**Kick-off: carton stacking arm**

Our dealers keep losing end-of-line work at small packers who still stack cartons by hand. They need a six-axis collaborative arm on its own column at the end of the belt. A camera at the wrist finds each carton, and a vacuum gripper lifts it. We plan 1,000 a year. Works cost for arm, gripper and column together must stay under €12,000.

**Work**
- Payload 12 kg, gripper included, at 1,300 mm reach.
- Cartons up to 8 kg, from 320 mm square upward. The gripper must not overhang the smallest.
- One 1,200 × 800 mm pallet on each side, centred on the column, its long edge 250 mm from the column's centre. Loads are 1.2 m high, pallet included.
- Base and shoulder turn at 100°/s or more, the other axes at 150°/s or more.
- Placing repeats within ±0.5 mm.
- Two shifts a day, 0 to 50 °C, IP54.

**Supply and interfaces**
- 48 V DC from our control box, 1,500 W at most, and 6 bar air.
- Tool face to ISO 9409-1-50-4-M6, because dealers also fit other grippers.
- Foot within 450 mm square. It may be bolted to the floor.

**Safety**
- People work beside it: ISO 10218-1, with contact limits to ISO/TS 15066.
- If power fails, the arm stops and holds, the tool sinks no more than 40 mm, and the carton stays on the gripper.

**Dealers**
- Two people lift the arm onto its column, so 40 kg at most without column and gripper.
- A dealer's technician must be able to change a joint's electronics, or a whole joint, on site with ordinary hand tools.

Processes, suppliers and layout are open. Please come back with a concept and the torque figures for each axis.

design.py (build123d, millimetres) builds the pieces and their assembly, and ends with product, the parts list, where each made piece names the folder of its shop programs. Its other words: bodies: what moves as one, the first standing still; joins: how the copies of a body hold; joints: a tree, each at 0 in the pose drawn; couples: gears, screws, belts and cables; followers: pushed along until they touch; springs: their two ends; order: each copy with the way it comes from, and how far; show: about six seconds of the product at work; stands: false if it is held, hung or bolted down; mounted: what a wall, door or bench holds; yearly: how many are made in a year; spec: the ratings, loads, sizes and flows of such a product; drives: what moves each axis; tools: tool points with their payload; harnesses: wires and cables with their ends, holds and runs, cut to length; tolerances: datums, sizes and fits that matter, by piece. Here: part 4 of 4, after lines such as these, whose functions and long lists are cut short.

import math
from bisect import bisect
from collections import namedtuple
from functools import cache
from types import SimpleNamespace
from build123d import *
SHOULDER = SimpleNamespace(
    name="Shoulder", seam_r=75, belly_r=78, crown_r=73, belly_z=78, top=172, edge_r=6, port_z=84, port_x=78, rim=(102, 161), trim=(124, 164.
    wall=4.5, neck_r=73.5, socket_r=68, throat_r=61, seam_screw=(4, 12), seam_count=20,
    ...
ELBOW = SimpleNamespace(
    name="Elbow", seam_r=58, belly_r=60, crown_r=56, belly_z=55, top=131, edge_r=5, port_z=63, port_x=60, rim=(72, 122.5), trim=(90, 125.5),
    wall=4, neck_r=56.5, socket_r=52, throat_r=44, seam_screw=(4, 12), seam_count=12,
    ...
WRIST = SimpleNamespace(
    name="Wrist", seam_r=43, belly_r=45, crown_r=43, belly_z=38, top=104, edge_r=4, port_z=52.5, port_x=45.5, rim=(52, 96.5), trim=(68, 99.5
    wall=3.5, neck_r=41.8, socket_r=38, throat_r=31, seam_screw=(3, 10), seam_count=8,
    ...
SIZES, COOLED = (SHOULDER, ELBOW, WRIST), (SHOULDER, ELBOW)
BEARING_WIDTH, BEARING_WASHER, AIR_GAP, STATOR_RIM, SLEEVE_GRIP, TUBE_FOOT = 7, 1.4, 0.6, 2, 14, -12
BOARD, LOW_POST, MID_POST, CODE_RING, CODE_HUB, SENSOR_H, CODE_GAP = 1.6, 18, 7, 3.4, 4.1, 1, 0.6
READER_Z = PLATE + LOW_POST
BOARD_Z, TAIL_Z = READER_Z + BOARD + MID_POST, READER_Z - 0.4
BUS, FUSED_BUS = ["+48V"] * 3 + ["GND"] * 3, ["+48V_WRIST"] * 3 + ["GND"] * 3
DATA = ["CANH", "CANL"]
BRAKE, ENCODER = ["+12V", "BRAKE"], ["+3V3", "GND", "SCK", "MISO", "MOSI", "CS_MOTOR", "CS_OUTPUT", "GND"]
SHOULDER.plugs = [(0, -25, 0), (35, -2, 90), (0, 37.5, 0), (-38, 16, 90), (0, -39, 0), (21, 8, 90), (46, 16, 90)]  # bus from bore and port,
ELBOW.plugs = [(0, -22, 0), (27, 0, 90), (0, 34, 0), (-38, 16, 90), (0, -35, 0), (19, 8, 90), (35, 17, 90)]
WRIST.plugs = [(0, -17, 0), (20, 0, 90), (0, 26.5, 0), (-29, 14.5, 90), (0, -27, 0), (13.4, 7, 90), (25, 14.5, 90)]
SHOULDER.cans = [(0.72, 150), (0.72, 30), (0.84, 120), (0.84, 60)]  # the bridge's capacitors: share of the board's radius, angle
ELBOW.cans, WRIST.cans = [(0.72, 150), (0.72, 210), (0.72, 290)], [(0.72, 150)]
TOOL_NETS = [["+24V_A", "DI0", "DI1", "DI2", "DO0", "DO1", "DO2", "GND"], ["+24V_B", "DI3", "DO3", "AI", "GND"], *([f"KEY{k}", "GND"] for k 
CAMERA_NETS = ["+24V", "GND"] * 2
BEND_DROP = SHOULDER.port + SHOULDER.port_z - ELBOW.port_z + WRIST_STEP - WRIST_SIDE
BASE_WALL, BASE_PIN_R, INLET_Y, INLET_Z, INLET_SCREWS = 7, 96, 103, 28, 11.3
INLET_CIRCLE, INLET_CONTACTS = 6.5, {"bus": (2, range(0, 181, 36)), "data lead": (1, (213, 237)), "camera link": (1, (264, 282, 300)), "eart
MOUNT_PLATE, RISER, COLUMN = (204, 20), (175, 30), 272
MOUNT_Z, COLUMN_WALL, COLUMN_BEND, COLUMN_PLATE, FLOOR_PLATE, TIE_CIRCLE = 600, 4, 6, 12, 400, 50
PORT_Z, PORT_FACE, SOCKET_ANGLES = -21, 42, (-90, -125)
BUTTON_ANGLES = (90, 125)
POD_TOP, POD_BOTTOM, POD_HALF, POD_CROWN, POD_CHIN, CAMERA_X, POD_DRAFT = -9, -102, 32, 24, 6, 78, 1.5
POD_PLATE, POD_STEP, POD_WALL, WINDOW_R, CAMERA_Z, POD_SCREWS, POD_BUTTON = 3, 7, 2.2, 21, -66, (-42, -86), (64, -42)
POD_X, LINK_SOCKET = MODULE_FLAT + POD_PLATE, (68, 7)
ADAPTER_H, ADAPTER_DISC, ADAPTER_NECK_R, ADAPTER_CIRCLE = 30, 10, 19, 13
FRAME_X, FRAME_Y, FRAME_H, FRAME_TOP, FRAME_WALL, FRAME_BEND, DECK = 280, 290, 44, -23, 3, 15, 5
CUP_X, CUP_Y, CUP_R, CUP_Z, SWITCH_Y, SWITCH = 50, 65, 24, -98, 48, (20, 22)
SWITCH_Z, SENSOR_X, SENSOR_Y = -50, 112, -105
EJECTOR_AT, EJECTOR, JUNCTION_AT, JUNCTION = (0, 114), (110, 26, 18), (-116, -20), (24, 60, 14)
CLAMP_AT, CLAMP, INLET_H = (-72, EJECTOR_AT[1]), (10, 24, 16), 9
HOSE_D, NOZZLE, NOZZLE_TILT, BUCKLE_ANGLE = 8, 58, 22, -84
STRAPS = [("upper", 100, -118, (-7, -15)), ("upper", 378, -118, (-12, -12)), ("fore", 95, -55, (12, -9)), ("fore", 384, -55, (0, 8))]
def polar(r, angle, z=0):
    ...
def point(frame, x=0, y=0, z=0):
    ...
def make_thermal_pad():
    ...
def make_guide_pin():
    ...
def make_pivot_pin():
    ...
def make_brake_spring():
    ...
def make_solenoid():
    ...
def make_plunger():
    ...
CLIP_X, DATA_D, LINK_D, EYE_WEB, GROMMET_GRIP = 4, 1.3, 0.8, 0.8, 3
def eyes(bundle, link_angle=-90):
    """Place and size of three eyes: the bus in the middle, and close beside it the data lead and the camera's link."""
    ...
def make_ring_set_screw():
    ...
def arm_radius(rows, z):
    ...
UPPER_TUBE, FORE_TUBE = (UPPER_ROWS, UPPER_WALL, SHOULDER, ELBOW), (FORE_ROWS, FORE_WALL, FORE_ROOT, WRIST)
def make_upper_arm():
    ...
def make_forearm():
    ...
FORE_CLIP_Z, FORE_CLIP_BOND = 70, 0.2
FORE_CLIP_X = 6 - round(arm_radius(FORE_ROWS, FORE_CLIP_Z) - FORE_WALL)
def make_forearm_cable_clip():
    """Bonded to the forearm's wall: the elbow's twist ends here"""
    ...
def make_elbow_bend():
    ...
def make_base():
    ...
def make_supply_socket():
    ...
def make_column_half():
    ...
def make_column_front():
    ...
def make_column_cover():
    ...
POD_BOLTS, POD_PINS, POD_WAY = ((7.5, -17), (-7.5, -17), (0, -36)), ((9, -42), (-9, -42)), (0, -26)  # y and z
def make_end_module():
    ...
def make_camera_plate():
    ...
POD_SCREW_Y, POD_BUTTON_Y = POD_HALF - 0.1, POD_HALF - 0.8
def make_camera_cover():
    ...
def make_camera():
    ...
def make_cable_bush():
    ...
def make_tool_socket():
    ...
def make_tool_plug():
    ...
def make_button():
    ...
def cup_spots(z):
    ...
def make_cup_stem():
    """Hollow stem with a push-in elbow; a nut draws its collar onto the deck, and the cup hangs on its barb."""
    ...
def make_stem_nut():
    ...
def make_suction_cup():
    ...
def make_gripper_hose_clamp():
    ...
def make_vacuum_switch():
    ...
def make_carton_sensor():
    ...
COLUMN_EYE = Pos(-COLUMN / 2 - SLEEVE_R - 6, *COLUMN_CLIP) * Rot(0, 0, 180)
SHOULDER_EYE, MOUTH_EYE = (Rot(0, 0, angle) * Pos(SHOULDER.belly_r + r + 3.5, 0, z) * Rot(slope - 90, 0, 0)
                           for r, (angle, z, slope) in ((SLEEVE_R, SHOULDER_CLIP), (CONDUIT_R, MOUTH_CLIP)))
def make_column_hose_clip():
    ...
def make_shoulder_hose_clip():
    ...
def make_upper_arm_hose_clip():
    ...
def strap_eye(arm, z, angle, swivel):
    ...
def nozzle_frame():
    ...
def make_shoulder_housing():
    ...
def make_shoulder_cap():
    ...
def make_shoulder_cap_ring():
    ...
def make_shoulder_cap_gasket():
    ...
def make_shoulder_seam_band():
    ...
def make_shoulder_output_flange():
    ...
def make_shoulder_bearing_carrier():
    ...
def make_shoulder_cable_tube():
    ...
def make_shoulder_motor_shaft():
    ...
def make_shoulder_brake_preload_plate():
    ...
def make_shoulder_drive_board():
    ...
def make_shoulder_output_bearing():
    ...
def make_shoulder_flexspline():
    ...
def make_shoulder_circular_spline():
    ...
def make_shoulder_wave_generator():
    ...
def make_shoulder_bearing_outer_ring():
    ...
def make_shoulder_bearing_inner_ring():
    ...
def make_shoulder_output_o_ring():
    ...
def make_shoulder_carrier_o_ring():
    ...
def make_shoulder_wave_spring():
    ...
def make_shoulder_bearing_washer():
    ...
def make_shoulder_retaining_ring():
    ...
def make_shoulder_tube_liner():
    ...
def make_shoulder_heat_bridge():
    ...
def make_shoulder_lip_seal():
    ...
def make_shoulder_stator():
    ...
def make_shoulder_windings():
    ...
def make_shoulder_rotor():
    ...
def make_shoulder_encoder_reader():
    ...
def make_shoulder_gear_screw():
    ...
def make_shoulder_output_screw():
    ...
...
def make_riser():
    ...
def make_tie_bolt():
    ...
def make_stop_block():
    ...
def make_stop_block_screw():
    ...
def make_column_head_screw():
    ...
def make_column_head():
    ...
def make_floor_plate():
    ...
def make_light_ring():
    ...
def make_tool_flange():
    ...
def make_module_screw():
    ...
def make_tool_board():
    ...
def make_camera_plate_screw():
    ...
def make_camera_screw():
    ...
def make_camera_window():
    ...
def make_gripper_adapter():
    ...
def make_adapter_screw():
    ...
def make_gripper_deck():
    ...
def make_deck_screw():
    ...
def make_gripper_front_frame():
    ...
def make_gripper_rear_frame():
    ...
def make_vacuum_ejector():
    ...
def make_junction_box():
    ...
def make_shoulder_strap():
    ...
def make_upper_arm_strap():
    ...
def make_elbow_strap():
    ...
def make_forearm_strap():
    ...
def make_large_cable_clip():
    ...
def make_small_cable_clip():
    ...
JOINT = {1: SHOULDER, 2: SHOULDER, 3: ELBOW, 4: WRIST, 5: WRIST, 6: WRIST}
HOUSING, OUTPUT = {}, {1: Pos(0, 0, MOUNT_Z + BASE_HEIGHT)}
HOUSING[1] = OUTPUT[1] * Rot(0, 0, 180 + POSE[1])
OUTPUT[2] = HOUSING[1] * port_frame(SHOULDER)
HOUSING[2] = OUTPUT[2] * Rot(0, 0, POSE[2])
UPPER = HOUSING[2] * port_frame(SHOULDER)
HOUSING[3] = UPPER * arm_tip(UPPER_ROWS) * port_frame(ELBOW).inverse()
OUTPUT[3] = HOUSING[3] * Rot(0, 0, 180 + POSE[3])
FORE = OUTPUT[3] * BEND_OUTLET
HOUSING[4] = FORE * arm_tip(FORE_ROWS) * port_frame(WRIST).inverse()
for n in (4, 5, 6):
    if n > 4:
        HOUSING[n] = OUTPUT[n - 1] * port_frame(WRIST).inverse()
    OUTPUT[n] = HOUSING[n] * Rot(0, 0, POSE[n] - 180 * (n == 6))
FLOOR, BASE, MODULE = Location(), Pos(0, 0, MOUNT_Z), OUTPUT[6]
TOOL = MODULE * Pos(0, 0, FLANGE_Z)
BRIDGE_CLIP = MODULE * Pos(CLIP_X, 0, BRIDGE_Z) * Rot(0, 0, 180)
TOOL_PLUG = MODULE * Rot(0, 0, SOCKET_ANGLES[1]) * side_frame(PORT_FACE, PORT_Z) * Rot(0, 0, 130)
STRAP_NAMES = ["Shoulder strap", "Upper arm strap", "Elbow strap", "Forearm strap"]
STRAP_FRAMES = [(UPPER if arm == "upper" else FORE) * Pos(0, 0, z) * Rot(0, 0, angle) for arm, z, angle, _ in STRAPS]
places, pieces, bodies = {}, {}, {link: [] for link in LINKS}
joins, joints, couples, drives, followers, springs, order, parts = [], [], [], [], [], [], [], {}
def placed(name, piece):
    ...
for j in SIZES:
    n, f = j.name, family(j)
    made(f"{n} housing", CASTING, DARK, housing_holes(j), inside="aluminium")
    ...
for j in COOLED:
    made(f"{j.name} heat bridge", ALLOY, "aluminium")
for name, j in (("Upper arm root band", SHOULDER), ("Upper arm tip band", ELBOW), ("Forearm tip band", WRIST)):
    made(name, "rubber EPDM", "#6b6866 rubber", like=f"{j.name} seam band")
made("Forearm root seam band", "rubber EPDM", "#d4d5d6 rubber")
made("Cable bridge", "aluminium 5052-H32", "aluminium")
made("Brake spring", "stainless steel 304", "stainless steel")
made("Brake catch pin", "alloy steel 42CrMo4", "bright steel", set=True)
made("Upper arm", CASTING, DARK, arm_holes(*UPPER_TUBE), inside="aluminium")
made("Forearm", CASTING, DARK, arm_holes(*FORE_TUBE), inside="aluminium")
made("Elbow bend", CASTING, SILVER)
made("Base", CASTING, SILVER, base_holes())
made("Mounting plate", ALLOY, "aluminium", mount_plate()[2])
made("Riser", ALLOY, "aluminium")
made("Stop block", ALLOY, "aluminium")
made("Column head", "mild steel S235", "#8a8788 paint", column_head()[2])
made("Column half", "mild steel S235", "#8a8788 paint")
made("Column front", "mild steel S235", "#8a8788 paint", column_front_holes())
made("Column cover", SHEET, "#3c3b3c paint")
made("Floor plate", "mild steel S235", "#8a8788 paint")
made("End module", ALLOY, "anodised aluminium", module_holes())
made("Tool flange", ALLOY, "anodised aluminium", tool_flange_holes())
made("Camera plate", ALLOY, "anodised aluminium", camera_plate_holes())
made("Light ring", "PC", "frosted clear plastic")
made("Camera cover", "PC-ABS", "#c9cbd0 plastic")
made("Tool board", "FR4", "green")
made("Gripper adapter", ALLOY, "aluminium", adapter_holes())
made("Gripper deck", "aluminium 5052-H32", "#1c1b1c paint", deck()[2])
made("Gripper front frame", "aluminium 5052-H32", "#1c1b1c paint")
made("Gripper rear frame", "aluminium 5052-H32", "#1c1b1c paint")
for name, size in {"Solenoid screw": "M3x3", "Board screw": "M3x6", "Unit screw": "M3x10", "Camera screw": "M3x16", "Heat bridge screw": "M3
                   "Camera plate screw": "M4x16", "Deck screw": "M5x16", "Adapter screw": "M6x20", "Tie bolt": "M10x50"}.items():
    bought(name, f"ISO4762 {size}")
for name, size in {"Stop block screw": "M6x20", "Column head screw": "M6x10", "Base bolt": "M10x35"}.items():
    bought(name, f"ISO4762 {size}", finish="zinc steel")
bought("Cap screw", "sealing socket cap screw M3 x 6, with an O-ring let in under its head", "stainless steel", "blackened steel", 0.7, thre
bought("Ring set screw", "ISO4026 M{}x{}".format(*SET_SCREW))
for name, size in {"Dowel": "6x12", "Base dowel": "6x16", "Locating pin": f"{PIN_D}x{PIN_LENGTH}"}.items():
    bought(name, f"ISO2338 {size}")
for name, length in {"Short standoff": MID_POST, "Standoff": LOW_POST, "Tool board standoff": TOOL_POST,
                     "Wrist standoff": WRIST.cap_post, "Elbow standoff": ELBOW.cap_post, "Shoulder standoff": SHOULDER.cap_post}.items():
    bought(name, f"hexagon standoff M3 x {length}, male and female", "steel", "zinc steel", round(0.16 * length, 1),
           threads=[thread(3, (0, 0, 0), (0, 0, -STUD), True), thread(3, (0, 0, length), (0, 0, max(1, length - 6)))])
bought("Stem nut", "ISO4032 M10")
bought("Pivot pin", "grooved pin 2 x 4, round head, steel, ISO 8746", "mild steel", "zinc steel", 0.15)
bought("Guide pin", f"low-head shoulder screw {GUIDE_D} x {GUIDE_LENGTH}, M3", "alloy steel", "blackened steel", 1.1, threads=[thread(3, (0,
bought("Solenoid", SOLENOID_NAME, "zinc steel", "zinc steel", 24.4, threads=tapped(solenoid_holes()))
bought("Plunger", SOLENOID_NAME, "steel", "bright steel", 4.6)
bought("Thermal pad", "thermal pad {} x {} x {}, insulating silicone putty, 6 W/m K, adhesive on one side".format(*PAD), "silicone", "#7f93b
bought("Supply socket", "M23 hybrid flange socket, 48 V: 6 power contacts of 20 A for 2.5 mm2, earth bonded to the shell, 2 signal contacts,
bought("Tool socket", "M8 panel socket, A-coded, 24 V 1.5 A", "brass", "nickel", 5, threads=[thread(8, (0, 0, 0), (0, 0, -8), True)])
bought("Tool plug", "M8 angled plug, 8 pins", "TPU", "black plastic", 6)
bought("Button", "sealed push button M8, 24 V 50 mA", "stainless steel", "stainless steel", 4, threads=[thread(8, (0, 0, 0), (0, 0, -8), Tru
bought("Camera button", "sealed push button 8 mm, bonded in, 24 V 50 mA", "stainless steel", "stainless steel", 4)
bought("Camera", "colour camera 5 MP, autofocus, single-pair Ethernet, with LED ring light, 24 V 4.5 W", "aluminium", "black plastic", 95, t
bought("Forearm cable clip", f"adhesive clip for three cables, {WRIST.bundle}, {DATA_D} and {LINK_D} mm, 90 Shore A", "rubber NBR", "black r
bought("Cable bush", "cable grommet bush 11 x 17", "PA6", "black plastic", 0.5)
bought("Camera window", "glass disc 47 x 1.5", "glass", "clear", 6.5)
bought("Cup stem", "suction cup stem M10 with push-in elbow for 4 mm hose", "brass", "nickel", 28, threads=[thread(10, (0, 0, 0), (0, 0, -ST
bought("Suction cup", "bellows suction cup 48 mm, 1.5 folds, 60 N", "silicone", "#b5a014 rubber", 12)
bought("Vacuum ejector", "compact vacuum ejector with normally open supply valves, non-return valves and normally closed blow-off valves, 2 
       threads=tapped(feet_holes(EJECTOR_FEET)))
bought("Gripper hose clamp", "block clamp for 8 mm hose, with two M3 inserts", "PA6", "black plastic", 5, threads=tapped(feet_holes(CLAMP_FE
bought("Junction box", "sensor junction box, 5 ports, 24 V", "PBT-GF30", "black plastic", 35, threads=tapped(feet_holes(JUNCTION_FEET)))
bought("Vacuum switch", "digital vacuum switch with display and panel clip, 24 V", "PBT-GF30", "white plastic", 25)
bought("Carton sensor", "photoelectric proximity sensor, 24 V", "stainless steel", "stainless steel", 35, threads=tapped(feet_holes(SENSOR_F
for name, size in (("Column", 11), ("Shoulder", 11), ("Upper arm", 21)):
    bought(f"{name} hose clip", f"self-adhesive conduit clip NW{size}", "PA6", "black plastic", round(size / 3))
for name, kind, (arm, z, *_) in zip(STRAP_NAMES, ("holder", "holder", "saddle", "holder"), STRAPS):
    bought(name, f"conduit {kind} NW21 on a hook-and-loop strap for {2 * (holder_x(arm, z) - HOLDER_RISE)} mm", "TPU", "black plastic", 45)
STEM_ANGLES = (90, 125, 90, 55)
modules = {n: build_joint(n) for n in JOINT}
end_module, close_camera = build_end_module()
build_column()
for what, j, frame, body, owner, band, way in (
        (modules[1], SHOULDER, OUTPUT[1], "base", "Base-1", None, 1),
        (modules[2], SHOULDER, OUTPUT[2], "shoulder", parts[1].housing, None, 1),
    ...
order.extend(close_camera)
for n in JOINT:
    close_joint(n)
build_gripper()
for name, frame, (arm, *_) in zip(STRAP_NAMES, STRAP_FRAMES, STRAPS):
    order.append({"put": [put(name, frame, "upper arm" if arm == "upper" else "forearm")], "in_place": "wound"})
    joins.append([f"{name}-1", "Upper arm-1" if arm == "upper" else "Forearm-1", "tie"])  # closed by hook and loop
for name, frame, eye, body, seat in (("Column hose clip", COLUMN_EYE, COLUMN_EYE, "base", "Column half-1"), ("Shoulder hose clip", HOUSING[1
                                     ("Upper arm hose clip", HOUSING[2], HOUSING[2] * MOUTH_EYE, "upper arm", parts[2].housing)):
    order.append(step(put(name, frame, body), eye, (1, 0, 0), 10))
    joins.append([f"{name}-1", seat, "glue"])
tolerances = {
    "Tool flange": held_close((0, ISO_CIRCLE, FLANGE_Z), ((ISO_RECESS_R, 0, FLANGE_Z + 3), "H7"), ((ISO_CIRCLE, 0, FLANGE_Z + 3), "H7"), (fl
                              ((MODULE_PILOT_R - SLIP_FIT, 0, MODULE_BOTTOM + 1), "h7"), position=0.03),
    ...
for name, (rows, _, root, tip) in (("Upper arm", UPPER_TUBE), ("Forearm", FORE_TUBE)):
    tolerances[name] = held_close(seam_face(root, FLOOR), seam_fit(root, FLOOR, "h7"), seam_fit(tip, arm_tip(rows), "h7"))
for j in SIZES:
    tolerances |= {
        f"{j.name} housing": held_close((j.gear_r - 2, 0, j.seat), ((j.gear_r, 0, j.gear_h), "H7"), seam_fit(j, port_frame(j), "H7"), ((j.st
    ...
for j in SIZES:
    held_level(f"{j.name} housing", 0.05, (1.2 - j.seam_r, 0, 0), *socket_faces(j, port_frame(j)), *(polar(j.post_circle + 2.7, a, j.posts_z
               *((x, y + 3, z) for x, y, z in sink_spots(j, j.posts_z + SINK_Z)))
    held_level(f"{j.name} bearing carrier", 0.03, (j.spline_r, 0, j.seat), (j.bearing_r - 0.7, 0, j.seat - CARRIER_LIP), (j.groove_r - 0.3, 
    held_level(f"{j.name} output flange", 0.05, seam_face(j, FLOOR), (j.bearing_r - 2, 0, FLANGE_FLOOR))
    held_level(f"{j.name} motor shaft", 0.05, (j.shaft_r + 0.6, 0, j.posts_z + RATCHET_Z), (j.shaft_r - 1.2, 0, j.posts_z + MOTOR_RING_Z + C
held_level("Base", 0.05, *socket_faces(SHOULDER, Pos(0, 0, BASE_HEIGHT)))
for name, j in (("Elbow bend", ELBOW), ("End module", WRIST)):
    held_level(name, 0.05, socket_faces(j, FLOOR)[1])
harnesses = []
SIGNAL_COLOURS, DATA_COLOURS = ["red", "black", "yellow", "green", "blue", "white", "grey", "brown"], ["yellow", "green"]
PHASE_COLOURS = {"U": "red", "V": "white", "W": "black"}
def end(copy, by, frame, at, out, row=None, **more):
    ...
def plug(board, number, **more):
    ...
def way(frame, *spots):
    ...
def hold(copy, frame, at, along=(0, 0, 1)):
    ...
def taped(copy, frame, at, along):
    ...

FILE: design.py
def lead(name, after, a, b, via, wires=(), cable=None, holds=None, bare=(), **run):
    """A harness of one run. wires: (net, kind, amps), pin to pin; bare: two holds between which they lie loose."""
    load = {"cables": [{**cable, "from": "a", "to": "b"}]} if cable else {"wires": [[net, f"a.{k}", f"b.{k}", kind, amps] for k, (net, kind, amps) in enumerate(wires, 1)]}
    via = ["a", *via, "b"]
    runs = [{"via": via, **run}]
    if bare and run:
        first, last = map(via.index, bare)
        runs = [{"via": via[:first + 1], **run}, via[first:last + 1], {"via": via[last:], **run}]
    harnesses.append({"name": name, "after": after, "ends": {"a": a, "b": b}, "holds": holds or {}, "runs": runs, **load})


def cores(nets, colours, amps):
    return [[net, str(k), str(k), colour, load] for k, (net, colour, load) in enumerate(zip(nets, colours, amps), 1)]


def signal_wires(nets, gauge=30, amps=0.05):
    return [(net, f"AWG{gauge} {colour} PTFE", amps) for net, colour in zip(nets, SIGNAL_COLOURS)]


def bus_wires(gauge, amps, plus=BUS[0]):
    return [(net, f"AWG{gauge} {colour} PTFE flex", round(amps / 3, 2)) for net, colour in ((plus, "red"), (BUS[-1], "black")) for _ in range(3)]


def deck_z(j):
    return j.posts_z + BOARD_Z + BOARD


def wire_joint(n):
    j, h, p, z = JOINT[n], HOUSING[n], parts[n], deck_z(JOINT[n])
    rise, gap = (16, j.notch_y + 4.5) if j is WRIST else (23, j.notch_y + 9)
    coil_z, socket_y = j.stack_z + j.stack + 0.7 * j.coil_h, -j.shaft_r - 14.6
    lead(f"J{n} motor leads", p.drive, end(p.coils, "lead", h, (0, j.stator_r - STATOR_RIM, coil_z), (0, 1, 0), (1, 0, 0), pitch=1.8 if j is SHOULDER else 1.5),
         plug(p.board, 3, fitted_in_place=True, keyed="by the length of its leads"),
         [j.cuts[0], *way(h, (0, max(gap, j.stator_r + 7), coil_z + 10), (0, gap, z), (0, (gap + j.plugs[2][1]) / 2, z + rise))],
         [(net, f"AWG{j.lead} {PHASE_COLOURS[net]} PTFE", j.amps / j.phases.count(net)) for net in j.phases])
    lead(f"J{n} brake leads", p.drive, end(p.solenoid, "lead", h, (j.push_x, 6, z + 6), (0, 1, 0), (1, 0, 0), pitch=1), plug(p.board, 4),
         [j.cuts[1], *way(h, (j.push_x, 10.5, z + 9), ((j.push_x + j.plugs[3][0]) / 2, j.plugs[3][1] - 1, z + 13))], signal_wires(BRAKE, 28, 0.42))
    lead(f"J{n} encoder lead", p.drive, end(p.reader, "JST SH 8", p.top, (0, socket_y, READER_Z + BOARD + 1.5), (0, -1, 0), (1, 0, 0)), plug(p.board, 5),
         [j.cuts[2], *way(h, (0, -j.notch_y - 3.5, z + 2), (0, (j.plugs[4][1] - j.notch_y - 3) / 2, z + 12))], signal_wires(ENCODER))


# Bus, data lead and camera link run side by side: their eye in grommets and clips, their sockets on a drive board, where they pass a port, and their angle in the arms
POWER_WAY = SimpleNamespace(name="bus", eye=0, sockets=(1, 2), port=0, tie=(0, 3.7), pad=180, tool_socket=1)
DATA_WAY = SimpleNamespace(name="data lead", eye=1, sockets=(6, 7), port=4.5, tie=(-1.2, -1.4), pad=165, tool_socket=7)
CAMERA_WAY = SimpleNamespace(name="camera link", eye=2, port=-4.5, tie=(1.2, -1.1), pad=195)
SHOULDER.loops, ELBOW.loops, WRIST.loops = [(38, 38), (30, 13)], [(22, 22.5), (19, 13)], [(16.5, 16.5), (14, 13)]  # heights over the board of bus and data lead, to the bore and to the port


def chain_socket(n, w, side):
    threaded = {"fitted_in_place": True} if JOINT[n] is SHOULDER and w is POWER_WAY and not side else {}  # the Mega-Fit housing is wider than the bore
    return plug(parts[n].board, w.sockets[side], keyed="by the length of its leads", **threaded)

def bore_eye(j, w):
    return eyes(j.bore_bundle, 0)[w.eye][0]


def clip_eye(j, w):
    return eyes(j.bundle)[w.eye][0][1]


def bore_run(n, w, length):
    """From a board's socket over to its grommet."""
    j = JOINT[n]
    (x, y, _), (eye_x, eye_y) = j.plugs[w.sockets[0] - 1], bore_eye(j, w)
    return [length, *way(HOUSING[n], ((x + eye_x) / 2, (y + eye_y) / 2, deck_z(j) + j.loops[w.eye][0]))]


def port_run(n, w, length):
    """From a board's socket over to its clip."""
    j = JOINT[n]
    x, y, _ = j.plugs[w.sockets[1] - 1]
    return [length, *way(HOUSING[n], ((x + j.notch_x + CLIP_X) / 2, (y + clip_eye(j, w)) / 2, deck_z(j) + j.loops[w.eye][1]))]


def through_bore(n, w):
    return way(HOUSING[n], *((*bore_eye(JOINT[n], w), z) for z in (deck_z(JOINT[n]) / 2, TUBE_FOOT)))


def through_port(n, w):
    j = JOINT[n]
    return way(HOUSING[n], (j.notch_x + CLIP_X + 4, w.port, j.port_z + 5))


def through_base(w):
    return way(BASE, (w.port, 30, INLET_Z + w.tie[1]))


def through_bend(w):
    return way(OUTPUT[3], (12, w.port, 12 - BEND_DROP))


def grommets(w, *numbers):
    return {f"grommet {n}": hold(parts[n].grommet, HOUSING[n], (*bore_eye(JOINT[n], w), deck_z(JOINT[n]) + JOINT[n].grommet_h - GROMMET_GRIP / 2)) | {"after": parts[n].grommet} for n in numbers}


def clips(w, *numbers):
    return {f"clip {n}": hold(parts[n].clip, HOUSING[n], (JOINT[n].notch_x + CLIP_X, clip_eye(JOINT[n], w), deck_z(JOINT[n]) - BOARD / 2)) for n in numbers}


def bridge_clip(w):
    return {"bridge": hold("Small cable clip-4", BRIDGE_CLIP, (CLIP_X, clip_eye(WRIST, w), BOARD / 2)) | {"after": "@cable bridge"}}


def inlet(w):
    """The solder cups behind the supply socket's contacts."""
    cups = [(x, INLET_Y - 12, INLET_Z + z) for x, z, _ in (polar(INLET_CIRCLE, a) for a in INLET_CONTACTS[w.name][1])]
    pins = {"pins": {str(k): point(BASE, *at) for k, at in enumerate(cups, 1)}} if cups[1:] else {}
    return end("Supply socket-1", "solder", BASE, [sum(v) / len(cups) for v in zip(*cups)], (0, -1, 0), after="Supply socket-1", **pins)


def inlet_tie(w):
    return {"tie": {"tie": "Supply socket-1", "at": point(BASE, w.tie[0], INLET_Y - 42, INLET_Z + w.tie[1]), "along": [0, -1, 0], "after": "Supply socket-1"}}


def arm_pads(copy, frame, tube, stations, j, w):
    """Adhesive pads inside an arm, within a hand's reach of its ends."""
    (rows, wall, *_), d = tube, eyes(j.bundle)[w.eye][1]
    return {name: taped(copy, frame, polar(arm_radius(rows, z) - wall - d / 2 - 0.2, w.pad, z), (0, 0, 1)) | {"after": copy} for name, z in stations.items()}


def upper_arm_holds(w):
    return arm_pads("Upper arm-1", UPPER, UPPER_TUBE, {"upper root": 130, "upper tip": 380}, ELBOW, w)


def forearm_holds(w):
    return (arm_pads("Forearm-1", FORE, FORE_TUBE, {"fore tip": 360}, WRIST, w)
            | {"fore root": hold("Forearm cable clip-1", FORE, (FORE_CLIP_X, clip_eye(WRIST, w), FORE_CLIP_Z)) | {"after": "Forearm cable clip-1"}})


def wire_chain(w, loads, cuts, **run):
    """Seven sections from the supply socket to the tool board. Each is held at both ends of the stretch that its joint twists, and there slides in the tube's PTFE liner."""
    # Counted along the axis alone, J1 twists 270 degrees on 160 mm: 1690 degrees a metre, where loose AWG16 bears 1710, and 80 mm more lie free in the base.
    #   J4 and J5 twist 1760 a metre (AWG22 bears 2990) and J6 2580 (AWG24 3440, the camera's cable 2500). In these three bores the data lead's two wires lie loose (4400).
    base, shoulder, upper, fore, wrist, tool = cuts
    lead(f"Base {w.name}", modules[1], inlet(w), chain_socket(1, w, 0),
         [base[0], "tie", base[1], *through_base(w), *through_bore(1, w)[::-1], "grommet 1", *bore_run(1, w, base[2])], loads[0], holds=inlet_tie(w) | grommets(w, 1), **run)
    lead(f"Shoulder {w.name}", modules[2], chain_socket(1, w, 1), chain_socket(2, w, 0),
         [*port_run(1, w, shoulder[0]), "clip 1", shoulder[1], *through_port(1, w), *through_bore(2, w)[::-1], "grommet 2", *bore_run(2, w, shoulder[2])],
         loads[1], holds=clips(w, 1) | grommets(w, 2), **run)
    lead(f"Upper arm {w.name}", modules[3], chain_socket(2, w, 1), chain_socket(3, w, 1),
         [*port_run(2, w, upper[0]), "clip 2", upper[1], *through_port(2, w), "upper root", upper[2], "upper tip", upper[3], *through_port(3, w), "clip 3", *port_run(3, w, upper[4])],
         loads[2], holds=clips(w, 2, 3) | upper_arm_holds(w), **{"cover": "ties", **run})
    lead(f"Forearm {w.name}", modules[4], chain_socket(3, w, 0), chain_socket(4, w, 1),
         [*bore_run(3, w, fore[0]), "grommet 3", fore[1], *through_bore(3, w), *through_bend(w), "fore root", fore[2], "fore tip", fore[3], *through_port(4, w), "clip 4", *port_run(4, w, fore[4])],
         loads[3], holds=grommets(w, 3) | clips(w, 4) | forearm_holds(w), **{"cover": "ties", **run})
    for n in (5, 6):
        first, last = f"grommet {n - 1}", f"clip {n}"
        lead(f"Wrist {n - 4} {w.name}", modules[n], chain_socket(n - 1, w, 0), chain_socket(n, w, 1),
             [*bore_run(n - 1, w, wrist[0]), first, wrist[1], *through_bore(n - 1, w), *through_port(n, w), last, *port_run(n, w, wrist[2])],
             loads[n - 1], holds=grommets(w, n - 1) | clips(w, n), bare=(first, last), **run)
    lead(f"Tool {w.name}", end_module, chain_socket(6, w, 0), plug("Tool board-1", w.tool_socket, after="Tool board-1"),
         [*bore_run(6, w, tool[0]), "grommet 6", tool[1], "bridge", tool[2]], loads[6], holds=grommets(w, 6) | bridge_clip(w), bare=("grommet 6", "bridge"), **run)


def wire_camera(w):
    """The cable is fed on beside the bus as each joint is fitted, and in each cap passes from grommet to clip round the bus's plug."""
    def over(n):
        j = JOINT[n]
        return way(HOUSING[n], (0.3 * j.notch_x, -9, deck_z(j) + j.grommet_h + 5), (0.75 * j.notch_x, -18 if j in COOLED else -13, deck_z(j) + 15))

    lead("Camera link", end_module, inlet(w), end("Camera-1", "JST SH 3", MODULE, (*LINK_SOCKET, CAMERA_Z + 11), (0, 0, 1), (0, 1, 0)),
         [31, "tie", 248, *through_base(w), *through_bore(1, w)[::-1], "grommet 1", 80, *over(1), "clip 1",
          216, *through_port(1, w), *way(HOUSING[2], *((7, 0, z) for z in (TUBE_FOOT, 40, SHOULDER.posts_z))), "grommet 2", 80, *over(2), "clip 2",
          213, *through_port(2, w), "upper root", 251, "upper tip", 171, *through_port(3, w), "clip 3", 70, *over(3)[::-1], "grommet 3",
          309, *through_bore(3, w), *through_bend(w), "fore root", 291, "fore tip", 120, *through_port(4, w), "clip 4", 55, *over(4)[::-1], "grommet 4",
          *(stop for n in (5, 6) for stop in (141, *through_bore(n - 1, w), *through_port(n, w), f"clip {n}", 55, *over(n)[::-1], f"grommet {n}")),
          107, "bridge", 100, *way(MODULE, (12, 8, -22), (30, 0, POD_WAY[1] - 2), (54, 0, POD_WAY[1] - 2), (66, 6, -38))],
         cable={"kind": "screened torsion cable, one twisted pair of 100 ohms", "d": LINK_D, "amps": 0.02},
         holds=inlet_tie(w) | grommets(w, *JOINT) | clips(w, *JOINT) | upper_arm_holds(w) | forearm_holds(w) | bridge_clip(w))


lead("Robot cable", "Base bolt-1", end("Supply socket-1", "M23 12", BASE, (0, INLET_Y + 21, INLET_Z), (0, 1, 0)),
     {"by": "open", "at": [COLUMN / 2 - 6, FLOOR_PLATE / 2 + 110, 19], "out": [0, -1, 0]}, [860, [55, 268, 612], [135, 200, 545], [147, 135, 440], [140, 145, 250], [130, 190, 60]],
     cable={"kind": "7x2.5 black hybrid cable with two screened pairs", "d": 13,
            "cores": cores([*BUS, *DATA, "CAM_P", "CAM_N", "PE"], ["red"] * 3 + ["black"] * 3 + [f"{colour} 0.14 mm2" for colour in (*DATA_COLOURS, "blue", "white")] + ["green-yellow"],
                           [round(SHOULDER.bus_amps / 3, 2)] * 6 + [0.05] * 4 + [0])})
for n in JOINT:
    wire_joint(n)
wire_chain(POWER_WAY, [bus_wires(16, SHOULDER.bus_amps), bus_wires(16, 27), bus_wires(16, ELBOW.bus_amps), bus_wires(22, WRIST.bus_amps, f"{FUSED_BUS[0]}>{BUS[0]}"), bus_wires(22, 7), bus_wires(22, 4), bus_wires(24, 1)],
           [(30, 244, 39), (60, 222, 39), (60, 213, 251, 171, 41), (30, 309, 291, 119, 33), (26, 139, 33), (26, 107, 8)])
wire_chain(DATA_WAY, [[(net, f"AWG28 {colour} PTFE flex", 0.05) for net, colour in zip(DATA, DATA_COLOURS)]] * 7,
           [(31, 248, 50), (30, 222, 50), (30, 213, 251, 171, 30), (34, 309, 291, 120, 29), (24, 139, 29), (24, 107, 15)], cover="twisted")
wire_camera(CAMERA_WAY)

# ---- End module
for number, (copy, angle) in enumerate((("Tool socket-2", SOCKET_ANGLES[1]), ("Tool socket-1", SOCKET_ANGLES[0]), ("Button-1", BUTTON_ANGLES[0]), ("Button-2", BUTTON_ANGLES[1])), 2):
    lead(f"{copy} leads", copy, end(copy, "lead", MODULE, polar(PORT_FACE - 8, angle, PORT_Z), polar(-1, angle), polar(1, angle + 90), pitch=0.85),
         plug("Tool board-1", number, keyed="by the length of its leads"), [22, *way(MODULE, polar(23, angle, PORT_Z + 1))],
         [(net, kind, 0.75 if "socket" in copy and net.startswith(("+24V", "GND")) else 0.1) for net, kind, _ in signal_wires(TOOL_NETS[number - 2], 28)])
lead("Camera button leads", "Camera plate screw-1", end("Camera button-1", "lead", MODULE, (POD_BUTTON[0], 8 - POD_BUTTON_Y, POD_BUTTON[1]), (0, 1, 0), (1, 0, 0), pitch=1),
     plug("Tool board-1", 6, keyed="by the length of its leads"), [97, *way(MODULE, (72, -14, -40), (72, -7, -28), (50, -2, POD_WAY[1] + 2), (34, -2, POD_WAY[1] + 3), (23, -6, -20))], signal_wires(TOOL_NETS[4], 28))
lead("Camera lead", "Camera plate screw-1", end("Camera-1", "JST SH 4", MODULE, (CAMERA_X, 2, CAMERA_Z + 11), (0, 0, 1), (0, 1, 0)), plug("Tool board-1", 8, keyed="by the length of its leads"),
     [85, *way(MODULE, (72, 2, -34), (55, 2, POD_WAY[1]), (36, 2, POD_WAY[1] + 1), (25, 4, -19))],
     [(net, f"AWG28 {colour} PTFE", 0.1) for net, colour in zip(CAMERA_NETS, ("red", "black") * 2)], cover="twisted")

# ---- Air line: up the column, along the arm in its conduit, and down to the ejector
# It follows J1, J2 and J3 from end to end
# At the wrist it goes half a turn round the back of the end module to a clamp on the deck. This spare length follows J6 from end to end,
#   and J4 and J5 until the gripper meets the arm
GRIPPER = TOOL * Pos(0, 0, -ADAPTER_H)
EYES = [frame * strap_eye(*strap) for frame, strap in zip(STRAP_FRAMES, STRAPS)]


def ejector(by, x, y, z, out):
    return end("Vacuum ejector-1", by, GRIPPER * Pos(EJECTOR_AT), (x, y, z), out)


def junction(x, y, z, out):
    return end("Junction box-1", "mould", GRIPPER * Pos(JUNCTION_AT), (x, y, z), out)


harnesses.append({
    "name": "Air line",
    "ends": {"supply": {"by": "open", "at": [-COLUMN / 2 - 8, FLOOR_PLATE / 2 + 10, 21], "out": [0, -1, 0]}, "ejector": ejector("fitting", -EJECTOR[0] / 2, 0, INLET_H, (-1, 0, 0))},
    "holds": {"column": hold("Column hose clip-1", COLUMN_EYE, (0, 0, 0)), "shoulder": hold("Shoulder hose clip-1", HOUSING[1] * SHOULDER_EYE, (0, 0, 0)),
              "mouth": hold("Upper arm hose clip-1", HOUSING[2] * MOUTH_EYE, (0, 0, 0)), **{STRAP_NAMES[k]: hold(f"{STRAP_NAMES[k]}-1", EYES[k], (0, 0, 0)) for k in (0, 1, 3)},
              "nozzle": hold("Forearm strap-1", STRAP_FRAMES[3] * nozzle_frame(), (0, 0, NOZZLE - 5)),
              "clamp": hold("Gripper hose clamp-1", GRIPPER, (*CLAMP_AT, INLET_H), (1, 0, 0))},
    "runs": [{"via": ["supply", 600, [-COLUMN / 2 - 8, 90, 45], [-COLUMN / 2 - 8, 70, 150], "column"], "cover": "conduit 11"},
             ["column", 850, [-146, 85, 600], [-100, 135, 628], [-70, 175, 490], [10, 175, 470], [70, 135, 590], [116, 60, 700], "shoulder"],
             {"via": ["shoulder", 620, [25, 130, 810], [25, 230, 770], [-10, 260, 720], [-30, 200, 780], "mouth"], "cover": "conduit 11"},
             {"via": ["mouth", 146, STRAP_NAMES[0], 282, STRAP_NAMES[1], 840, [-194, -35, 1342], [-243, -48, 1409], [-316, -98, 1442], [-350, -154, 1446],
                      [-316, -209, 1419], [-286, -250, 1370], point(EYES[2], 10), STRAP_NAMES[3]], "cover": "conduit 21"},
             [STRAP_NAMES[3], 65, "nozzle", 700, [-493, -606, 1115], [-498, -656, 1060], [-485, -675, 1015],
              *way(GRIPPER, (120, 40, 35), (60, 75, 26), (-20, 60, 26), (-95, 45, 20), (-120, 90, 10)), "clamp", 17, "ejector"]],
    "cables": [{"kind": "PU hose 8x5 black", "d": HOSE_D, "from": "supply", "to": "ejector"}]})


# ---- Gripper

def pad(x, y, z, along, name="pad"):
    return {name: taped("Gripper deck-1", GRIPPER, (x, y, z), along)}


TUBE, SENSOR_CABLE = {"kind": "PU hose 4x2.5 black", "d": 4}, {"kind": "4x0.14 sensor cable", "d": 3, "amps": 0.1}
lead("Gripper cable", "Tool plug-1", end("Tool socket-2", "M8 8", TOOL_PLUG, (12, 0, 11), (1, 0, 0), drawn="Tool plug-1"), junction(JUNCTION[0] / 2, -20, 8, (1, 0, 0)),
     [93], cable={"kind": "8x0.14 grey sensor cable", "d": 4.4, "amps": 0.5})
for k, ((x, y, _), angle) in enumerate(zip(cup_spots(0), STEM_ANGLES), 1):
    side = x / CUP_X
    lead(f"Cup tube {k}", "Vacuum ejector-1", end(f"Cup stem-{k}", "fitting", GRIPPER * Pos(x, y) * Rot(0, 0, angle), (14, 0, 11), (1, 0, 0)),
         ejector("fitting", x if y > 0 else side * 20, -EJECTOR[1] / 2, 11, (0, -1, 0)), [22] if y > 0 else [58, "pad", 103], cable=TUBE, holds=None if y > 0 else pad(side * 28, 0, 2.1, (0, 1, 0)))
lead("Ejector cable", "Vacuum ejector-1", junction(0, JUNCTION[1] / 2, 7, (0, 1, 0)), ejector("lead", -35, -EJECTOR[1] / 2, 5, (0, -1, 0)),
     [148, *way(GRIPPER, (-100, 42, 3), (-52, 44, 3), (-35, 68, 3))], cable={"kind": "5x0.14 sensor cable", "d": 3.3, "amps": 0.2})  # 24 V, ground, two supply valves, blow-off
for k, side in enumerate((1, -1), 1):
    back, under = (FRAME_X / 2 - 24, side * SWITCH_Y, SWITCH_Z + ADAPTER_H), -DECK - 1.5
    lead(f"Vacuum switch tube {k}", "Vacuum ejector-1", ejector("fitting", side * 9, 0, 0, (0, 0, -1)), end(f"Vacuum switch-{k}", "fitting", GRIPPER * Pos(0, 0, -5), back, (-1, 0, 0)),
         [75 if side > 0 else 150, *way(GRIPPER, (side * 9, 95, -20)), "pad", 105 if side > 0 else 120, *way(GRIPPER, (50, side * 46, -18))], cable=TUBE,
         holds=pad(22, 58, under - 0.6, (1, -1, 0)) if side > 0 else pad(24, -10, under - 0.6, (0, -1, 0)))
    lead(f"Vacuum switch cable {k}", "Vacuum ejector-1", junction(JUNCTION[0] / 2, 20 + 4 * side, 6, (1, 0, 0)), end(f"Vacuum switch-{k}", "lead", GRIPPER * Pos(0, 0, 5), back, (-1, 0, 0)),
         [130, *way(GRIPPER, (-70, side * 10, -4), (-45, side * 25, -10)), "pad", 108], cable=SENSOR_CABLE, holds=pad(10, side * 44, under, (1, 0, 0)))
    lead(f"Carton sensor cable {k}", "Carton sensor-1", junction(JUNCTION[0] / 2, 4 + 4 * side, 6, (1, 0, 0)),
         end(f"Carton sensor-{k}", "lead", GRIPPER, (side * (SENSOR_X - 6), SENSOR_Y, under - 6), (-side, 0, 0)),
         [90 + 10 * side, *way(GRIPPER, (-75 + 6 * side, -24 + 4 * side, -6)), "pad", *([88, "far pad", 107] if side > 0 else [55])], cable=SENSOR_CABLE,
         holds=pad(-68 + 4 * side, -72, under, (0, 1, 0)) | (pad(0, SENSOR_Y, under, (1, 0, 0), "far pad") if side > 0 else {}))

if __name__ == "__main__":
    assembly = Compound(children=[
        *placed("Shoulder housing", make_shoulder_housing()),  # Shoulder housing
        *placed("Shoulder cap", make_shoulder_cap()),  # Shoulder cap
        *placed("Shoulder cap ring", make_shoulder_cap_ring()),  # Shoulder cap ring
        *placed("Shoulder cap gasket", make_shoulder_cap_gasket()),  # Shoulder cap gasket
        *placed("Shoulder seam band", make_shoulder_seam_band()),  # Shoulder seam band
        *placed("Shoulder output flange", make_shoulder_output_flange()),  # Shoulder output flange
        *placed("Shoulder bearing carrier", make_shoulder_bearing_carrier()),  # Shoulder bearing carrier
        *placed("Shoulder cable tube", make_shoulder_cable_tube()),  # Shoulder cable tube
        *placed("Shoulder motor shaft", make_shoulder_motor_shaft()),  # Shoulder motor shaft
        *placed("Shoulder brake preload plate", make_shoulder_brake_preload_plate()),  # Shoulder brake preload plate
        *placed("Shoulder drive board", make_shoulder_drive_board()),  # Shoulder drive board
        *placed("Shoulder output bearing", make_shoulder_output_bearing()),  # Shoulder output bearing
        *placed("Shoulder flexspline", make_shoulder_flexspline()),  # Shoulder flexspline
        *placed("Shoulder circular spline", make_shoulder_circular_spline()),  # Shoulder circular spline
        *placed("Shoulder wave generator", make_shoulder_wave_generator()),  # Shoulder wave generator
        *placed("Shoulder bearing outer ring", make_shoulder_bearing_outer_ring()),  # Shoulder bearing outer ring
        *placed("Shoulder bearing inner ring", make_shoulder_bearing_inner_ring()),  # Shoulder bearing inner ring
        *placed("Shoulder output O-ring", make_shoulder_output_o_ring()),  # Shoulder output O-ring
        *placed("Shoulder carrier O-ring", make_shoulder_carrier_o_ring()),  # Shoulder carrier O-ring
        *placed("Shoulder wave spring", make_shoulder_wave_spring()),  # Shoulder wave spring
        *placed("Shoulder bearing washer", make_shoulder_bearing_washer()),  # Shoulder bearing washer
        *placed("Shoulder retaining ring", make_shoulder_retaining_ring()),  # Shoulder retaining ring
        *placed("Shoulder tube liner", make_shoulder_tube_liner()),  # Shoulder tube liner
        *placed("Shoulder heat bridge", make_shoulder_heat_bridge()),  # Shoulder heat bridge
        *placed("Shoulder lip seal", make_shoulder_lip_seal()),  # Shoulder lip seal
        *placed("Shoulder stator", make_shoulder_stator()),  # Shoulder stator
        *placed("Shoulder windings", make_shoulder_windings()),  # Shoulder windings
        *placed("Shoulder rotor", make_shoulder_rotor()),  # Shoulder rotor
        *placed("Shoulder encoder reader", make_shoulder_encoder_reader()),  # Shoulder encoder reader
        *placed("Shoulder gear screw", make_shoulder_gear_screw()),  # Shoulder gear screw
        *placed("Shoulder output screw", make_shoulder_output_screw()),  # Shoulder output screw
        *placed("Elbow housing", make_elbow_housing()),  # Elbow housing
        *placed("Elbow cap", make_elbow_cap()),  # Elbow cap
        *placed("Elbow cap ring", make_elbow_cap_ring()),  # Elbow cap ring
        *placed("Elbow cap gasket", make_elbow_cap_gasket()),  # Elbow cap gasket
        *placed("Elbow seam band", make_elbow_seam_band()),  # Elbow seam band
        *placed("Elbow output flange", make_elbow_output_flange()),  # Elbow output flange
        *placed("Elbow bearing carrier", make_elbow_bearing_carrier()),  # Elbow bearing carrier
        *placed("Elbow cable tube", make_elbow_cable_tube()),  # Elbow cable tube
        *placed("Elbow motor shaft", make_elbow_motor_shaft()),  # Elbow motor shaft
        *placed("Elbow brake preload plate", make_elbow_brake_preload_plate()),  # Elbow brake preload plate
        *placed("Elbow drive board", make_elbow_drive_board()),  # Elbow drive board
        *placed("Elbow output bearing", make_elbow_output_bearing()),  # Elbow output bearing
        *placed("Elbow flexspline", make_elbow_flexspline()),  # Elbow flexspline
        *placed("Elbow circular spline", make_elbow_circular_spline()),  # Elbow circular spline
        *placed("Elbow wave generator", make_elbow_wave_generator()),  # Elbow wave generator
        *placed("Elbow bearing outer ring", make_elbow_bearing_outer_ring()),  # Elbow bearing outer ring
        *placed("Elbow bearing inner ring", make_elbow_bearing_inner_ring()),  # Elbow bearing inner ring
        *placed("Elbow output O-ring", make_elbow_output_o_ring()),  # Elbow output O-ring
        *placed("Elbow carrier O-ring", make_elbow_carrier_o_ring()),  # Elbow carrier O-ring
        *placed("Elbow wave spring", make_elbow_wave_spring()),  # Elbow wave spring
        *placed("Elbow bearing washer", make_elbow_bearing_washer()),  # Elbow bearing washer
        *placed("Elbow retaining ring", make_elbow_retaining_ring()),  # Elbow retaining ring
        *placed("Elbow tube liner", make_elbow_tube_liner()),  # Elbow tube liner
        *placed("Elbow heat bridge", make_elbow_heat_bridge()),  # Elbow heat bridge
        *placed("Elbow lip seal", make_elbow_lip_seal()),  # Elbow lip seal
        *placed("Elbow stator", make_elbow_stator()),  # Elbow stator
        *placed("Elbow windings", make_elbow_windings()),  # Elbow windings
        *placed("Elbow rotor", make_elbow_rotor()),  # Elbow rotor
        *placed("Elbow encoder reader", make_elbow_encoder_reader()),  # Elbow encoder reader
        *placed("Elbow gear screw", make_elbow_gear_screw()),  # Elbow gear screw
        *placed("Elbow output screw", make_elbow_output_screw()),  # Elbow output screw
        *placed("Wrist housing", make_wrist_housing()),  # Wrist housing
        *placed("Wrist cap", make_wrist_cap()),  # Wrist cap
        *placed("Wrist cap ring", make_wrist_cap_ring()),  # Wrist cap ring
        *placed("Wrist cap gasket", make_wrist_cap_gasket()),  # Wrist cap gasket
        *placed("Wrist seam band", make_wrist_seam_band()),  # Wrist seam band
        *placed("Wrist output flange", make_wrist_output_flange()),  # Wrist output flange
        *placed("Wrist bearing carrier", make_wrist_bearing_carrier()),  # Wrist bearing carrier
        *placed("Wrist cable tube", make_wrist_cable_tube()),  # Wrist cable tube
        *placed("Wrist motor shaft", make_wrist_motor_shaft()),  # Wrist motor shaft
        *placed("Wrist brake preload plate", make_wrist_brake_preload_plate()),  # Wrist brake preload plate
        *placed("Wrist drive board", make_wrist_drive_board()),  # Wrist drive board
        *placed("Wrist output bearing", make_wrist_output_bearing()),  # Wrist output bearing
        *placed("Wrist flexspline", make_wrist_flexspline()),  # Wrist flexspline
        *placed("Wrist circular spline", make_wrist_circular_spline()),  # Wrist circular spline
        *placed("Wrist wave generator", make_wrist_wave_generator()),  # Wrist wave generator
        *placed("Wrist bearing outer ring", make_wrist_bearing_outer_ring()),  # Wrist bearing outer ring
        *placed("Wrist bearing inner ring", make_wrist_bearing_inner_ring()),  # Wrist bearing inner ring
        *placed("Wrist output O-ring", make_wrist_output_o_ring()),  # Wrist output O-ring
        *placed("Wrist carrier O-ring", make_wrist_carrier_o_ring()),  # Wrist carrier O-ring
        *placed("Wrist wave spring", make_wrist_wave_spring()),  # Wrist wave spring
        *placed("Wrist bearing washer", make_wrist_bearing_washer()),  # Wrist bearing washer
        *placed("Wrist retaining ring", make_wrist_retaining_ring()),  # Wrist retaining ring
        *placed("Wrist tube liner", make_wrist_tube_liner()),  # Wrist tube liner
        *placed("Wrist lip seal", make_wrist_lip_seal()),  # Wrist lip seal
        *placed("Wrist stator", make_wrist_stator()),  # Wrist stator
        *placed("Wrist windings", make_wrist_windings()),  # Wrist windings
        *placed("Wrist rotor", make_wrist_rotor()),  # Wrist rotor
        *placed("Wrist encoder reader", make_wrist_encoder_reader()),  # Wrist encoder reader
        *placed("Wrist gear screw", make_wrist_gear_screw()),  # Wrist gear screw
        *placed("Wrist output screw", make_wrist_output_screw()),  # Wrist output screw
        *placed("Large brake disc", make_large_brake_disc()),  # Large brake disc
        *placed("Brake spring", make_brake_spring()),  # Brake spring
        *placed("Large brake friction ring", make_large_brake_friction_ring()),  # Large brake friction ring
        *placed("Large brake sliding plate", make_large_brake_sliding_plate()),  # Large brake sliding plate
        *placed("Large brake ratchet", make_large_brake_ratchet()),  # Large brake ratchet
        *placed("Large brake lever", make_large_brake_lever()),  # Large brake lever
        *placed("Large circlip", make_large_circlip()),  # Large circlip
        *placed("Large brake lining", make_large_brake_lining()),  # Large brake lining
        *placed("Large brake thrust ring", make_large_brake_thrust_ring()),  # Large brake thrust ring
        *placed("Large tail bearing outer ring", make_large_tail_bearing_outer_ring()),  # Large tail bearing outer ring
        *placed("Large tail bearing inner ring", make_large_tail_bearing_inner_ring()),  # Large tail bearing inner ring
        *placed("Large motor encoder ring", make_large_motor_encoder_ring()),  # Large motor encoder ring
        *placed("Large output encoder ring", make_large_output_encoder_ring()),  # Large output encoder ring
        *placed("Small brake disc", make_small_brake_disc()),  # Small brake disc
        *placed("Small brake friction ring", make_small_brake_friction_ring()),  # Small brake friction ring
        *placed("Small brake sliding plate", make_small_brake_sliding_plate()),  # Small brake sliding plate
        *placed("Small brake ratchet", make_small_brake_ratchet()),  # Small brake ratchet
        *placed("Small brake lever", make_small_brake_lever()),  # Small brake lever
        *placed("Small circlip", make_small_circlip()),  # Small circlip
        *placed("Small brake lining", make_small_brake_lining()),  # Small brake lining
        *placed("Small brake thrust ring", make_small_brake_thrust_ring()),  # Small brake thrust ring
        *placed("Small tail bearing outer ring", make_small_tail_bearing_outer_ring()),  # Small tail bearing outer ring
        *placed("Small tail bearing inner ring", make_small_tail_bearing_inner_ring()),  # Small tail bearing inner ring
        *placed("Small motor encoder ring", make_small_motor_encoder_ring()),  # Small motor encoder ring
        *placed("Small output encoder ring", make_small_output_encoder_ring()),  # Small output encoder ring
        *placed("Brake catch pin", make_brake_catch_pin()),  # Brake catch pin
        *placed("Guide pin", make_guide_pin()),  # Guide pin
        *placed("Solenoid", make_solenoid()),  # Solenoid
        *placed("Plunger", make_plunger()),  # Plunger
        *placed("Pivot pin", make_pivot_pin()),  # Pivot pin
        *placed("Solenoid screw", make_solenoid_screw()),  # Solenoid screw
        *placed("Short standoff", make_short_standoff()),  # Short standoff
        *placed("Standoff", make_standoff()),  # Standoff
        *placed("Elbow standoff", make_elbow_standoff()),  # Elbow standoff
        *placed("Shoulder standoff", make_shoulder_standoff()),  # Shoulder standoff
        *placed("Cap screw", make_cap_screw()),  # Cap screw
        *placed("Large seam screw", make_large_seam_screw()),  # Large seam screw
        *placed("Small seam screw", make_small_seam_screw()),  # Small seam screw
        *placed("Upper arm", make_upper_arm()),  # Upper arm
        *placed("Elbow bend", make_elbow_bend()),  # Elbow bend
        *placed("Forearm", make_forearm()),  # Forearm
        *placed("Upper arm root band", make_shoulder_seam_band()),  # Upper arm root band
        *placed("Upper arm tip band", make_elbow_seam_band()),  # Upper arm tip band
        *placed("Forearm tip band", make_wrist_seam_band()),  # Forearm tip band
        *placed("Base", make_base()),  # Base
        *placed("Supply socket", make_supply_socket()),  # Supply socket
        *placed("Unit screw", make_unit_screw()),  # Unit screw
        *placed("Base bolt", make_base_bolt()),  # Base bolt
        *placed("Dowel", make_dowel()),  # Dowel
        *placed("Base dowel", make_base_dowel()),  # Base dowel
        *placed("Mounting plate", make_mounting_plate()),  # Mounting plate
        *placed("Riser", make_riser()),  # Riser
        *placed("Tie bolt", make_tie_bolt()),  # Tie bolt
        *placed("Stop block", make_stop_block()),  # Stop block
        *placed("Stop block screw", make_stop_block_screw()),  # Stop block screw
        *placed("Column head", make_column_head()),  # Column head
        *placed("Column half", make_column_half()),  # Column half
        *placed("Column front", make_column_front()),  # Column front
        *placed("Column cover", make_column_cover()),  # Column cover
        *placed("Floor plate", make_floor_plate()),  # Floor plate
        *placed("End module", make_end_module()),  # End module
        *placed("Light ring", make_light_ring()),  # Light ring
        *placed("Tool flange", make_tool_flange()),  # Tool flange
        *placed("Module screw", make_module_screw()),  # Module screw
        *placed("Tool board", make_tool_board()),  # Tool board
        *placed("Tool socket", make_tool_socket()),  # Tool socket
        *placed("Button", make_button()),  # Button
        *placed("Camera plate", make_camera_plate()),  # Camera plate
        *placed("Camera plate screw", make_camera_plate_screw()),  # Camera plate screw
        *placed("Camera", make_camera()),  # Camera
        *placed("Camera screw", make_camera_screw()),  # Camera screw
        *placed("Camera cover", make_camera_cover()),  # Camera cover
        *placed("Camera window", make_camera_window()),  # Camera window
        *placed("Gripper adapter", make_gripper_adapter()),  # Gripper adapter
        *placed("Adapter screw", make_adapter_screw()),  # Adapter screw
        *placed("Gripper deck", make_gripper_deck()),  # Gripper deck
        *placed("Deck screw", make_deck_screw()),  # Deck screw
        *placed("Gripper front frame", make_gripper_front_frame()),  # Gripper front frame
        *placed("Gripper rear frame", make_gripper_rear_frame()),  # Gripper rear frame
        *placed("Cup stem", make_cup_stem()),  # Cup stem
        *placed("Stem nut", make_stem_nut()),  # Stem nut
        *placed("Suction cup", make_suction_cup()),  # Suction cup
        *placed("Vacuum ejector", make_vacuum_ejector()),  # Vacuum ejector
        *placed("Gripper hose clamp", make_gripper_hose_clamp()),  # Gripper hose clamp
        *placed("Junction box", make_junction_box()),  # Junction box
        *placed("Vacuum switch", make_vacuum_switch()),  # Vacuum switch
        *placed("Carton sensor", make_carton_sensor()),  # Carton sensor
        *placed("Tool plug", make_tool_plug()),  # Tool plug
        *placed("Shoulder strap", make_shoulder_strap()),  # Shoulder strap
        *placed("Upper arm strap", make_upper_arm_strap()),  # Upper arm strap
        *placed("Elbow strap", make_elbow_strap()),  # Elbow strap
        *placed("Forearm strap", make_forearm_strap()),  # Forearm strap
        *placed("Camera button", make_button()),  # Camera button
        *placed("Large cable clip", make_large_cable_clip()),  # Large cable clip
        *placed("Small cable clip", make_small_cable_clip()),  # Small cable clip
        *placed("Column hose clip", make_column_hose_clip()),  # Column hose clip
        *placed("Shoulder hose clip", make_shoulder_hose_clip()),  # Shoulder hose clip
        *placed("Upper arm hose clip", make_upper_arm_hose_clip()),  # Upper arm hose clip
        *placed("Forearm cable clip", make_forearm_cable_clip()),  # Forearm cable clip
        *placed("Cable bush", make_cable_bush()),  # Cable bush
        *placed("Wrist standoff", make_wrist_standoff()),  # Wrist standoff
        *placed("Tool board standoff", make_tool_board_standoff()),  # Tool board standoff
        *placed("Board screw", make_board_screw()),  # Board screw
        *placed("Locating pin", make_locating_pin()),  # Locating pin
        *placed("Forearm root seam band", make_forearm_root_seam_band()),  # Forearm root seam band
        *placed("Cable bridge", make_cable_bridge()),  # Cable bridge

        *placed("Shoulder cable grommet", make_shoulder_cable_grommet()),  # Shoulder cable grommet
        *placed("Elbow cable grommet", make_elbow_cable_grommet()),  # Elbow cable grommet
        *placed("Wrist cable grommet", make_wrist_cable_grommet()),  # Wrist cable grommet
        *placed("Ring set screw", make_ring_set_screw()),  # Ring set screw
        *placed("Thermal pad", make_thermal_pad()),  # Thermal pad
        *placed("Heat bridge screw", make_heat_bridge_screw()),  # Heat bridge screw
        *placed("Column head screw", make_column_head_screw()),  # Column head screw
    ])

product = {
    "name": "Collaborative palletizing robot arm, 12 kg, 1300 mm, with vacuum gripper and column",
    "yearly": 1000,
    "pieces": pieces, "bodies": bodies, "joins": joins, "joints": joints, "couples": couples, "followers": followers, "springs": springs,
    "drives": drives, "harnesses": harnesses, "order": order, "tolerances": tolerances,
    "tools": [{"on": "Tool flange-1", "at": point(TOOL), "payload_kg": 12}],
    "stands": False, "mounted": ["Floor plate-1"],
    "spec": {"grams": 32800 + 2600 + 42000, "volts": 48, "watts": 1500, "ip": 54, "celsius": [0, 50], "mates": [["Tool flange-1", "PCD 50"]],
             "flows": [{"of": "air", "bar": 0.8, "in": point(TOOL, CUP_X, CUP_Y, CUP_Z + 14), "out": point(TOOL, CUP_X, CUP_Y + 12, 11 - ADAPTER_H), "bore": 2.5}]},
    "show": [{"move": {"J2": -24, "J3": -8, "J4": -32}, "seconds": 1},
             {"move": {"J2": 4, "J3": 6, "J4": 10, "J6": -136}, "seconds": 1},
             {"move": {"J1": 95, "J2": -10, "J3": 20, "J4": 10, "J6": 40}, "seconds": 1.6},
             {"move": {"J2": -32, "J3": 14, "J4": -18, "J6": 136}, "seconds": 1},
             {"move": {"J1": 45, "J2": 8, "J3": 5, "J4": 13, "J5": 40, "J6": 60}, "seconds": 1.3},
             {"move": {"J1": 0, "J2": 0, "J3": 0, "J4": 0, "J5": 0, "J6": 0}, "seconds": 1.1}],
}
